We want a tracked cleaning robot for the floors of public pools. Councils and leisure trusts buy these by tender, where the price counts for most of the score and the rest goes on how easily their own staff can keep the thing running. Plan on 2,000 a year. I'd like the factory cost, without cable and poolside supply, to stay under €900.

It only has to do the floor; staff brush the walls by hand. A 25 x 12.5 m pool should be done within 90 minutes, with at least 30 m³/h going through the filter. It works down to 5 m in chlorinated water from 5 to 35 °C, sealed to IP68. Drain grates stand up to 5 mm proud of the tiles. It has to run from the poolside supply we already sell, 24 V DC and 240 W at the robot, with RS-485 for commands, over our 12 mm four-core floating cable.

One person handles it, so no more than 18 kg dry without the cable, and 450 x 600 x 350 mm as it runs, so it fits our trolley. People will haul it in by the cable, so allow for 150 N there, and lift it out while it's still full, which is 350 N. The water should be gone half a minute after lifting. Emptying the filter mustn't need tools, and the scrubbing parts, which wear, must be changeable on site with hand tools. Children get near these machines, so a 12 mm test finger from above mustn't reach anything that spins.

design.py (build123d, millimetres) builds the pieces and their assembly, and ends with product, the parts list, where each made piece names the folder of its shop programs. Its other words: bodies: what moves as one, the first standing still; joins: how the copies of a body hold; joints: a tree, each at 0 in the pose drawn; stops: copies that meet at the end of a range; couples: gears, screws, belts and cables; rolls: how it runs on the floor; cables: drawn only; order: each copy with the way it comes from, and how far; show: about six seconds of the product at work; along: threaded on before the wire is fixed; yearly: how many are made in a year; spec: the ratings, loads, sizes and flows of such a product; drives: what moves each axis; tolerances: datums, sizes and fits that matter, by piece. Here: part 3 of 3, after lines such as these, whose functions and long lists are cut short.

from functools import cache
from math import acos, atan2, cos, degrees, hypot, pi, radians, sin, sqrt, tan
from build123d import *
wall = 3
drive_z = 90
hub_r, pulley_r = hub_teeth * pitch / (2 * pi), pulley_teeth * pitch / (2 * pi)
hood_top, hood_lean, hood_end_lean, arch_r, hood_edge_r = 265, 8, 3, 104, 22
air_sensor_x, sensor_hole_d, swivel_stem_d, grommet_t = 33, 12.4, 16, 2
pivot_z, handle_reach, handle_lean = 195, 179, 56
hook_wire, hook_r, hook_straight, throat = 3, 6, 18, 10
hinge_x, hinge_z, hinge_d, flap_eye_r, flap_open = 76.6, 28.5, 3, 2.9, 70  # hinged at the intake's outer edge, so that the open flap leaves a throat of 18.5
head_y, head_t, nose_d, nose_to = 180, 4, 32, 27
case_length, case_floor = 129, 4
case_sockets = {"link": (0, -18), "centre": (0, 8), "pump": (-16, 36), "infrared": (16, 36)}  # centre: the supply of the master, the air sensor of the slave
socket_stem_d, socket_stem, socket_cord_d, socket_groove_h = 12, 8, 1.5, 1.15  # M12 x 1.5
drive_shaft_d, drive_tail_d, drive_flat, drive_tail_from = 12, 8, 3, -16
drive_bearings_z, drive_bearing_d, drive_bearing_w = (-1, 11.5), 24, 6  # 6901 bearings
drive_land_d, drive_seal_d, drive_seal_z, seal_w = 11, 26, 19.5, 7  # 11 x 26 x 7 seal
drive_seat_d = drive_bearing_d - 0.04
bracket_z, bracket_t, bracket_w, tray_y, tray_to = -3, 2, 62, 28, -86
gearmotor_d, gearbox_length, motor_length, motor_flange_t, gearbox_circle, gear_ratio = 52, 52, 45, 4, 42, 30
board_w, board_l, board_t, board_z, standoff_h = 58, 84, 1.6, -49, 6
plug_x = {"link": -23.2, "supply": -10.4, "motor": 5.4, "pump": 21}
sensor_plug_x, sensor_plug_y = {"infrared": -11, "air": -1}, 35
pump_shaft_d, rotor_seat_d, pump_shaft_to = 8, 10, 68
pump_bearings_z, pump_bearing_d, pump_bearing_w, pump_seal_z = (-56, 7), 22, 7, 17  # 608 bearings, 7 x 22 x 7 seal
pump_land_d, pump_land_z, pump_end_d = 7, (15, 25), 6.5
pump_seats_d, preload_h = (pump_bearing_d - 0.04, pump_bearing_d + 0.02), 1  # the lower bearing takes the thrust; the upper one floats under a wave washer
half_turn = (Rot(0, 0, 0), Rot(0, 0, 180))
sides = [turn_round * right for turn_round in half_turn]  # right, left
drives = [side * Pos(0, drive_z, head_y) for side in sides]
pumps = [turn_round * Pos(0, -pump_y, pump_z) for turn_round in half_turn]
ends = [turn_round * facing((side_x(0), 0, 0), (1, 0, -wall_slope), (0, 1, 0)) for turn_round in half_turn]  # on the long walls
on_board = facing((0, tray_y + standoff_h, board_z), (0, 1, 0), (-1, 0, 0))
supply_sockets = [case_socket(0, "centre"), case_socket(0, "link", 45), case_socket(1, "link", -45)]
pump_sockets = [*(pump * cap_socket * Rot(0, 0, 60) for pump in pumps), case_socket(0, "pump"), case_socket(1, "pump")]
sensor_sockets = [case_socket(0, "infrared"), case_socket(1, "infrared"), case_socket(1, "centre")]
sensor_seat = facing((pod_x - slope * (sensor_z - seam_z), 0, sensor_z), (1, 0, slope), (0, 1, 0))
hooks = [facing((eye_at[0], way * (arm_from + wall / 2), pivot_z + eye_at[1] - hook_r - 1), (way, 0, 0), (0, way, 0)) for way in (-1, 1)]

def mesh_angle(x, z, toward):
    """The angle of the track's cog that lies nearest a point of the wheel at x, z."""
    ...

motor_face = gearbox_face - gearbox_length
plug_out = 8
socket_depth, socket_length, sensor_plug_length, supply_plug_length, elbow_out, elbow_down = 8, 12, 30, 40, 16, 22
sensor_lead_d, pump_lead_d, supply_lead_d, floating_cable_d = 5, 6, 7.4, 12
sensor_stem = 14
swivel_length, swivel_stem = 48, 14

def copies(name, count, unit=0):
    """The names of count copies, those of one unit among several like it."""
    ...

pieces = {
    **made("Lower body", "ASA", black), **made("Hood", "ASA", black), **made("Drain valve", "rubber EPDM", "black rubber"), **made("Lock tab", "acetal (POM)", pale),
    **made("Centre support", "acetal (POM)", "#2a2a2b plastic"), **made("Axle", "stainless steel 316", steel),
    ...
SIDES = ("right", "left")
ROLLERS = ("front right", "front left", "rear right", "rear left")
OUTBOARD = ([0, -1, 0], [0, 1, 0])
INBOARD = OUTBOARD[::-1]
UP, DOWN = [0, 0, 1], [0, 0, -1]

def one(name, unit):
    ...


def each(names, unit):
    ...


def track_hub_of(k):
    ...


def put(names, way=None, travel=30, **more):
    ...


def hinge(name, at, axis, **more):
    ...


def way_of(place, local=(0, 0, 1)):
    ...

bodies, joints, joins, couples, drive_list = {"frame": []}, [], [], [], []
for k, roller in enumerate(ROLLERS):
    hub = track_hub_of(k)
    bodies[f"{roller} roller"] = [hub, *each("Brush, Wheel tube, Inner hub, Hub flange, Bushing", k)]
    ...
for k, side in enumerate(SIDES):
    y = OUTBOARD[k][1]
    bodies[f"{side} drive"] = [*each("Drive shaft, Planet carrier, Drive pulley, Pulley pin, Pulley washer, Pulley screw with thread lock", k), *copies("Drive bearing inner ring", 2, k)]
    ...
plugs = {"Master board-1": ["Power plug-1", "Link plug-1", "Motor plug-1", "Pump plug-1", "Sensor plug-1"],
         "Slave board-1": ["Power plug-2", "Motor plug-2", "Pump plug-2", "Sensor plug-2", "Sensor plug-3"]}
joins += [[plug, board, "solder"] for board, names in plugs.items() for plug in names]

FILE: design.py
joins += [*([valve, "Lower body-1", "snap"] for valve in copies("Drain valve", 4)), *(["Lid-1", tab, "snap"] for tab in copies("Lock tab", 4)),
          ["Filter bag-1", "Bag hem-1", "sew"], ["Bag hem-1", "Lid-1", "press"]]
bodies["handle"] = [*copies("Handle arm", 2), "Handle tube-1", *copies("Snap hook", 2), *copies("Hook gate", 2)]
joints.append(hinge("handle", (0, 0, pivot_z), [0, -1, 0], range=[0, 2 * handle_lean], holds_by="hand"))


# The sockets of each drive case, with their O-rings and their plugs.
entries = [{"Supply socket-1": ("Socket O-ring-1", "Supply angle plug-1"), "Supply socket-2": ("Socket O-ring-2", "Supply angle plug-2"),
            "Pump socket-3": ("Socket O-ring-6", "Pump lead plug-3"), "Sensor socket-1": ("Socket O-ring-8", "Sensor angle plug-1")},
           {"Supply socket-3": ("Socket O-ring-3", "Supply angle plug-3"), "Pump socket-4": ("Socket O-ring-7", "Pump lead plug-4"),
            "Sensor socket-2": ("Socket O-ring-9", "Sensor angle plug-2"), "Sensor socket-3": ("Socket O-ring-10", "Sensor angle plug-3")}]


def socket_group(socket, seal, inward):
    return {"group": f"sealed {socket}", "steps": [put(socket), put(seal, inward, 12)]}


def drive_unit_steps(k):
    """The sockets' tails are plugged into the board before the case is shut; they have no steps of their own"""
    out, back, board = OUTBOARD[k], INBOARD[k], list(plugs)[k]
    bearing = lambda j: [copies("Drive bearing outer ring", 2, k)[j], copies("Drive bearing inner ring", 2, k)[j]]
    return [{"group": f"{SIDES[k]} board", "steps": [put(board), put(plugs[board], UP, 12)]},
            {"group": f"{SIDES[k]} gearmotor", "steps": [
                put(one("Motor bracket", k)), put(copies("Standoff", 4, k), DOWN, 10),
                # The sun pinion comes with the gearbox, but is bonded to the motor's shaft before the two meet
                put(each("Gearbox housing, Planet carrier, Sun pinion", k), back, 110), put(copies("Gearbox screw with thread lock", 4, k), out, 15),
                put(each("Drive motor stator, Drive motor rotor", k), back, 60), put(copies("Motor screw with thread lock", 4, k), back, 55),
                put(f"@{SIDES[k]} board", UP, 20), put(copies("Board screw", 4, k), UP, 15)]},
            {"group": f"{SIDES[k]} shaft", "steps": [put(one("Drive shaft", k)), put(bearing(1), out, 50), put(bearing(0), back, 30)]},
            *(socket_group(socket, seal, out) for socket, (seal, _) in entries[k].items()),
            {"group": f"{SIDES[k]} case", "steps": [put(one("Drive case", k)), *(put(f"@sealed {socket}", back, 15) for socket in entries[k])]},
            {"group": f"{SIDES[k]} drive unit", "steps": [
                put(one("Drive head", k)), put(f"@{SIDES[k]} shaft", back, 65), put(one("Drive shaft seal", k), out, 40), put(one("Pulley pin", k), way_of(sides[k] * Rot(0, 0, pulley_turn[k]), (1, 0, 0)), 30),
                put(f"@{SIDES[k]} gearmotor", back, 25), put(copies("Bracket screw", 4, k), back, 105), put(one("Case O-ring", k), back, 110),
                put(f"@{SIDES[k]} case", back, 115), put(copies("Case screw", 6, k), back, 25)]}]


def pump_steps(k):
    bearing = lambda j: [copies("Pump bearing outer ring", 2, k)[j], copies("Pump bearing inner ring", 2, k)[j]]
    return [{"group": f"{SIDES[k]} rotor", "steps": [put(one("Pump shaft", k)), put(one("Pump motor rotor", k), DOWN, 50), put(bearing(0), DOWN, 12), put(bearing(1), UP, 65)]},
            socket_group(one("Pump socket", k), one("Socket O-ring", 3 + k), way_of(pump_sockets[k], (0, 0, -1))),
            {"group": f"{SIDES[k]} cap", "steps": [put(one("Pump cap", k)), put("@sealed " + one("Pump socket", k), way_of(pump_sockets[k]), 15), put(one("Pump O-ring", k), DOWN, 12)]},
            {"group": f"{SIDES[k]} pump", "steps": [
                put(one("Pump can", k)), put(one("End shield", k), UP, 70), put(one("Pump motor stator", k), UP, 60), put(f"@{SIDES[k]} rotor", UP, 65), put(one("Wave washer", k), UP, 60), put(f"@{SIDES[k]} cap", UP, 80),
                put(copies("Can screw", 4, k), DOWN, 20), put(one("Pump shaft seal", k), UP, 60), put(one("Propeller pin", k), [1, 0, 0], 20),
                put(one("Propeller", k), UP, 25), put(one("Propeller screw with thread lock", k), UP, 15), put(one("Pump lead plug", k), way_of(pump_sockets[k]), 9)]}]


def hook_steps(k):
    """The hook goes over the eye's rim by its throat and swings down; then its gate shuts."""
    swing = {"at": list(hooks[k].position), "axis": way_of(hooks[k]), "angle": -90}
    return [put(one("Snap hook", k), turn=swing, path=[[0, OUTBOARD[k][1] * hook_straight / 2, 0], [0, 0, -25]]), put(one("Hook gate", k), INBOARD[k], 8)]


pulley_turn = [mesh_angle(0, drive_z, (0, pulley_r)), 180 - mesh_angle(0, drive_z, (0, pulley_r))]
order = [step for k in (0, 1) for step in drive_unit_steps(k) + pump_steps(k)]
order += [{"group": f"{roller} roller", "steps": [
    put(track_hub_of(k)), put(one("Bushing", k), OUTBOARD[k % 2], 20), put(one("Hub flange", k), OUTBOARD[k % 2], 10), put(one("Wheel tube", k), INBOARD[k % 2], 30),
    put(one("Brush", k), INBOARD[k % 2], 200), put(one("Inner hub", k), INBOARD[k % 2], 30)]} for k, roller in enumerate(ROLLERS)]
order += [{"group": f"{side} flap", "steps": [put(one("Intake flap", k)), put(one("Flap lip", k), OUTBOARD[k], 170)]} for k, side in enumerate(SIDES)]
order += [{"group": f"{side} valve", "steps": [put(one("Valve frame", k)), put(f"@{side} flap", UP, 15), put(one("Hinge rod", k), OUTBOARD[k], 180),
                                            *(put(clip, way, 8) for clip, way in zip(copies("Hinge clip", 2, k), (OUTBOARD[k], INBOARD[k])))]} for k, side in enumerate(SIDES)]
order += [{"group": f"{side} track", "steps": [put(one("Track cords", k)), put(one("Track", k), in_place="poured")]} for k, side in enumerate(SIDES)]
order += [{"group": "bag", "steps": [put("Filter bag-1"), *(put(one("Bag end", k), OUTBOARD[k], 10) for k in (0, 1)), put("Bag hem-1", DOWN, 15)]},
          {"group": "lid", "steps": [put("Lid-1"), put("@right valve", UP, 30), put("@left valve", UP, 30), put(copies("Valve screw", 4), UP, 20), put(copies("Bag support", 2), UP, 20), put("@bag", UP, 200)]},
          {"group": "handle", "steps": [put("Handle tube-1"), *(put(one("Handle arm", k), OUTBOARD[k], 25) for k in (0, 1)), *hook_steps(0), *hook_steps(1)]}]
# The hood lies on its back on the bench, and its leads are plugged in there; their other ends then hang beside the drive cases.
hood_steps = [put("Hood-1"), put("Air sensor-1", UP, 20), put("Sensor nut-3", DOWN, 15), put("Cable grommet-1", UP, 10), put("Cable swivel-1", UP, 20), put("Swivel nut-1", DOWN, 15),
              put(["Supply lead plug-1", "Sensor lead plug-3"], DOWN, 12)]
for k in (0, 1):
    seat = half_turn[k] * sensor_seat
    hood_steps += [put(one("Infrared sensor", k), way_of(seat), 20), *(put(name, way_of(seat, (0, 0, -1)), 15) for name in each("Sensor nut, Sensor lead plug", k)),
                   put(f"@{SIDES[k]} pump", DOWN, 160), put(copies("Pump screw", 4, k), UP, 20), put(one("Outlet", k), UP, 30), put(copies("Outlet screw", 2, k), UP, 20)]
hood_steps += [put(copies("Float", 4), DOWN, 120), put(copies("Float washer", 4), DOWN, 60), put(copies("Float screw", 4), DOWN, 75), *(put(one("Inner axle piece", k), INBOARD[k], 22) for k in (0, 1))]
order += [{"group": "hood", "steps": hood_steps}, put("Lower body-1")]
for k in (0, 1):
    out, back = way_of(ends[k]), way_of(ends[k], (0, 0, -1))
    order += [put(copies("Lock tab", 2, k), out, 12), put(copies("Tab screw", 2, k), out, 15), put(copies("Tab nut", 2, k), back, 12),
              put(one("Centre support", k), [1 - 2 * k, 0, 0], 80), put(copies("Support screw", 4, k), [1 - 2 * k, 0, 0], 20),
              put(copies("Drain valve", 2, k), OUTBOARD[k], 12), put(copies("Tension axle", 2, k), OUTBOARD[k], 25)]
for k in (0, 1):
    order += [put(f"@{SIDES[k]} drive unit", path=[[0, 36 * INBOARD[k][1], 0], [0, 0, 120]]), put(copies("Mount screw", 4, k), OUTBOARD[k], 20),
              *(put(name, OUTBOARD[k], 35) for name in each("Drive pulley, Pulley washer, Pulley screw with thread lock", k))]
order += [put(copies("Axle", 2), [0, 1, 0], 270), *(put(f"@{roller} roller", OUTBOARD[k % 2], 260) for k, roller in enumerate(ROLLERS))]
for k in (0, 1):
    # Track, wheels, frame and plate go on with the eccentrics turned up, so that the track lies 9 mm slack. It is tightened after the lower two screws, and locked by the upper two.
    screws = copies("Side screw", 4, k)
    order += [put(copies("Thrust washer", 2, k), OUTBOARD[k], 20), put(f"@{SIDES[k]} track", in_place="wound"), put(copies("Tension wheel", 2, k), OUTBOARD[k], 45),
              put(one("Side frame", k), OUTBOARD[k], 60), put(one("Side plate", k), OUTBOARD[k], 25), put(screws[:2], OUTBOARD[k], 68), put(screws[2:], OUTBOARD[k], 68)]
order += [put("@hood", UP, 140), put(copies("Hood screw", 8), UP, 20), put("@handle", UP, 160),
          *(put(name, OUTBOARD[k], 35) for k in (0, 1) for name in each("Outer axle piece, Handle screw", k)),
          *(put([plug for _, plug in entries[k].values()], INBOARD[k], 9) for k in (0, 1)),
          *(step for k in (0, 1) for step in (put(one("Filter screen", k), path=[[7 - 14 * k, 0, 0], [0, 0, -240]]), put(copies("Screen screw", 4, k), DOWN, 20))),
          put("@lid", DOWN, 220)]


def lead(d, finish, *stations):
    """A cable through (point, direction) pairs."""
    return {"d": d, "finish": finish, "through": [["frame", list(p), list(way)] for p, way in stations]}


def station(place, point, way):
    return list((place * Pos(*point)).position), way_of(place, way)


def bent(place, r, corners):
    """Stations along straight runs between corners, which are bent to radius r."""
    points = [Vector(c) for c in corners]
    ways = [(b - a).normalized() for a, b in zip(points, points[1:])]
    stations = [(points[0], ways[0])]
    for corner, before, after in zip(points[1:], ways, ways[1:]):
        back = r * tan(acos(before.dot(after)) / 2)
        stations += [(corner - before * back, before), (corner + after * back, after)]
    return [station(place, tuple(p), tuple(way)) for p, way in (*stations, (points[-1], ways[-1]))]

def tails(k, socket, plug):
    """A socket's cores, lying side by side, to their plug on the board. Their loop behind the motor lets the case be drawn back 100 mm."""
    z, loop = {"link": (-113.5, [(-26, -18), (-26, 16)]), "centre": (-111, [(-16, 8), (-16, -25)]), "pump": (-108, [(-7, -16)]), "infrared": (-115.3, [(25, -12)])}[socket]
    board_top, x = tray_y + standoff_h + board_t, -{**plug_x, **sensor_plug_x}[plug]
    if plug in plug_x:
        y = board_top + (2.3 if plug == "pump" else 3.8)
        end = [(x, y, z), (x, y, board_z - board_l / 2 - plug_out)]
    else:
        end = [(x, board_top + 13.4, z), *((x, board_top + up, board_z + sensor_plug_y) for up in (13.4, 7.5))]
    corners = [(*case_sockets[socket], socket_stem - case_length), *((*at, z) for at in (case_sockets[socket], *loop, (x, loop[-1][1]))), *end]
    return lead(1.8 if plug in plug_x else 1.2, "black rubber", *bent(drives[k], 5.6, corners))


def from_sensor(place):
    return [station(place, (0, 0, z - sensor_stem), DOWN) for z in (socket_depth, -sensor_plug_length)]


def angle_tail(socket, way):
    """Where the lead leaves (way 1) or enters (way -1) the angle plug on a socket."""
    return station(socket, (0, elbow_down, socket_length + elbow_out), (0, way, 0))


# Supply: the poolside unit, which has the keys, the radio receiver and the off switch, is isolated and holds 24 V at the robot, at 10 A (240 W); it gives 15 A for 5 s and then trips.
# Floating cable (2 x 2.5 mm2 for 24 V, a pair for RS-485; its foamed jacket displaces 113 g a metre and it weighs 97): swivel, supply lead (4 x 1.5 mm2), centre socket of the master, J1.
# The link lead (4 x 1.5 mm2) takes 24 V (5 A) and RS-485 on from J2 of the master to J1 of the slave. Each board has a 7 A fuse and a reverse-polarity FET; the link has a 7 A fuse of its own.
# The sockets' tails are 0.75 mm2, the most that a Micro-Fit contact takes, with two tails and two contacts for each pole of J1; those of the sensors are 0.25 mm2.
# Rails on each board: 24 V for both bridges; 5 V, 1 A from a step-down module, for Hall, infrared and air sensors; 3.3 V, 0.25 A for processor, gyro and bus; 0.1 A of the supply in all.
# Drive motor and its Hall sensors: bridge U4 (8 A peak) and timer inputs, by the motor lead to J3. The winding takes 0.6 A on a level floor, 2.1 A at rated and 4 A at peak torque.
# The bridge takes 1.8 A of the supply at most, so rated torque comes at up to 85 % of top speed and peak torque at a crawl.
# Pump motor (3.1 A of the supply, 4.7 A peak in the winding at the start, no sensors): bridge U5 (8 A peak), by J4 and the pump lead (3 x 0.75 mm2).
# Each side thus takes 1.8 + 3.1 + 0.1 = 5 A at most, with its pump at full power.
# Infrared sensors, one on each board: J5. Air sensor: centre socket of the slave, J6. The gyro is on the master board.
# Every lead has a sealed plug at each end. Those at the drive cases lie 50 to 110 mm inside the body's mouth, in sight when lid and screen are off.
# There is no brake and no stop button on the robot: the supply's off switch cuts every drive.
X, Y = [1, 0, 0], [0, 1, 0]
swivel_top = hood_top + grommet_t + swivel_length  # only the start of the floating cable is drawn
lead_y = head_y - case_length - socket_length - elbow_out
link_out, link_in = angle_tail(supply_sockets[1], 1), angle_tail(supply_sockets[2], -1)
link_bow = (link_out[0][0] + lead_y * link_out[1][0], 0, link_out[0][2] + lead_y * link_out[1][2])
cables = [lead(floating_cable_d, "#2d6fb8 rubber", ((0, 0, swivel_top), UP), ((-45, 0, swivel_top + 75), (-1, 0, 0.7)), ((-150, 0, swivel_top + 150), (-1, 0, 0.9))),
          lead(supply_lead_d, "black rubber", *(((0, 0, hood_top + grommet_t - swivel_stem + z), DOWN) for z in (socket_depth, -supply_plug_length)),
               ((-3, -4, 178), (0, -0.3, -1)), ((0, -lead_y, 134), DOWN), angle_tail(supply_sockets[0], -1)),
          lead(supply_lead_d, "black rubber", link_out, (link_bow, Y), link_in),
          lead(sensor_lead_d, "black rubber", *from_sensor(Pos(air_sensor_x, 0, hood_top)), ((17, 5, 186), (-0.6, 0.3, -0.8)), ((0, lead_y, 138), DOWN), angle_tail(sensor_sockets[2], -1)),
          tails(0, "centre", "supply"), tails(0, "link", "link"), tails(1, "link", "supply"), tails(1, "centre", "air")]
elbow = [(0, elbow_down, socket_length + elbow_out), (0, 0, socket_length + elbow_out), (0, 0, socket_length - socket_depth)]
cables += [lead(d, "black rubber", *bent(socket, 3.1 * d, elbow)) for d, sockets in ((1.8, supply_sockets + pump_sockets), (1.2, sensor_sockets)) for socket in sockets]
for k in (0, 1):
    here, motor_end = half_turn[k], motor_face - motor_length
    cables += [lead(pump_lead_d, "black rubber", angle_tail(pump_sockets[k], 1), station(here, (-31, -31, 188), (0, 0.15, -1)), angle_tail(pump_sockets[2 + k], -1)),
               lead(2.5, "black rubber", station(pump_sockets[k], (0, 0, -socket_stem), DOWN), station(pumps[k], (0, 21.5, -3), DOWN)),
               lead(sensor_lead_d, "black rubber", *from_sensor(here * sensor_seat), station(here, (92, 0, 184), UP), station(here, (62, -10, 251), (-1, -0.1, 0)),
                    station(here, (35, -15, 226), (-0.35, 0, -1)), angle_tail(sensor_sockets[k], -1)),
               lead(3.5, "black rubber", station(drives[k], (-plug_x["motor"], 15, motor_end), DOWN), station(drives[k], (-plug_x["motor"], 27.2, motor_end - 12), Y),
                    station(drives[k] * on_board, (plug_x["motor"], -board_l / 2 - plug_out, board_t + 3.8), Y)),
               tails(k, "pump", "pump"), tails(k, "infrared", "infrared")]

product = {
    "name": "Tracked pool cleaning robot",
    "yearly": 2000,
    "pieces": pieces,
    "bodies": bodies,
    "joins": joins,
    "joints": joints,
    "couples": couples,
    "drives": drive_list,
    "stops": [{"joint": "handle", "at": at, "between": ["Handle arm-1", "Hood-1"]} for at in (0, 2 * handle_lean)]
    + [{"joint": f"{side} flap", "at": at, "between": pair} for k, side in enumerate(SIDES)
       for at, pair in ((0, each("Flap lip, Valve frame", k)), (flap_open, [one("Intake flap", k), "Lid-1"]))],
    "rolls": {"along": X, "wheels": [[f"{roller} roller", one("Brush", k)] for k, roller in enumerate(ROLLERS)], "driven_by": "front right roller"},  # all four rollers drive, and the two sides steer by skidding
    "tolerances": {
        "Drive head": {"general": "ISO 2768-mK", "datums": [[0, -38, 0], [0, 0, 8]], "features": [{"at": [0, 0, drive_bearings_z[0] + 3], "d": drive_seat_d, "size": "JS8", "ra": 1.6}]},
        **{name: {"general": "ISO 2768-mK", "features": [{"at": [0, 0, z + 3], "d": d, "size": "JS8", "ra": 1.6}]} for name, z, d in zip(("End shield", "Pump cap"), pump_bearings_z, pump_seats_d)},
        "Drive shaft": {"general": "ISO 2768-fH", "features": [*({"at": [drive_shaft_d / 2, 0, z + 3], "size": [0, 0.012], "ra": 0.4} for z in drive_bearings_z),
                                                               {"at": [drive_land_d / 2, 0, drive_seal_z + 3], "size": "h9", "ra": 0.4}]},
        "Pump shaft": {"general": "ISO 2768-fH", "features": [*({"at": [pump_shaft_d / 2, 0, z + 3], "size": [0, 0.01], "ra": 0.4} for z in pump_bearings_z),
                                                              {"at": [pump_land_d / 2, 0, pump_seal_z + 3], "size": "h9", "ra": 0.4}]}},
    "cables": cables,
    "order": order,
    "show": [{"move": {"handle": handle_lean, "right flap": flap_open, "left flap": flap_open, "right propeller": 720, "left propeller": 720}, "seconds": 1.2},
             {"move": {"right drive": 720, "left drive": 720, "right propeller": 2520, "left propeller": 2520}, "seconds": 2.2, "steady": True},
             {"move": {"right drive": 0, "left drive": 0, "right propeller": 4320, "left propeller": 4320}, "seconds": 2.2, "steady": True},
             {"move": {"handle": 0, "right flap": 0, "left flap": 0, "right propeller": 4680, "left propeller": 4680}, "seconds": 1}],
    # It cleans the floor and climbs no wall, so the floats only trim it: some 40 N are left under water for the brushes' grip.
    "spec": {"size": [420, 540, 315], "grams": 16100, "volts": 24, "watts": 240, "ip": 68, "depth_m": 5, "celsius": [5, 35], "ambient": 35,
             # It is drawn in by its cable, whose nut bears under the hood, and lifted out while it is still full of water.
             "loads": [{"on": "Hood-1", "at": [0, swivel_stem_d / 2 + 3, hood_top - wall], "newtons": 150, "way": UP}, {"on": "Handle tube-1", "newtons": 350, "way": UP}]},
}
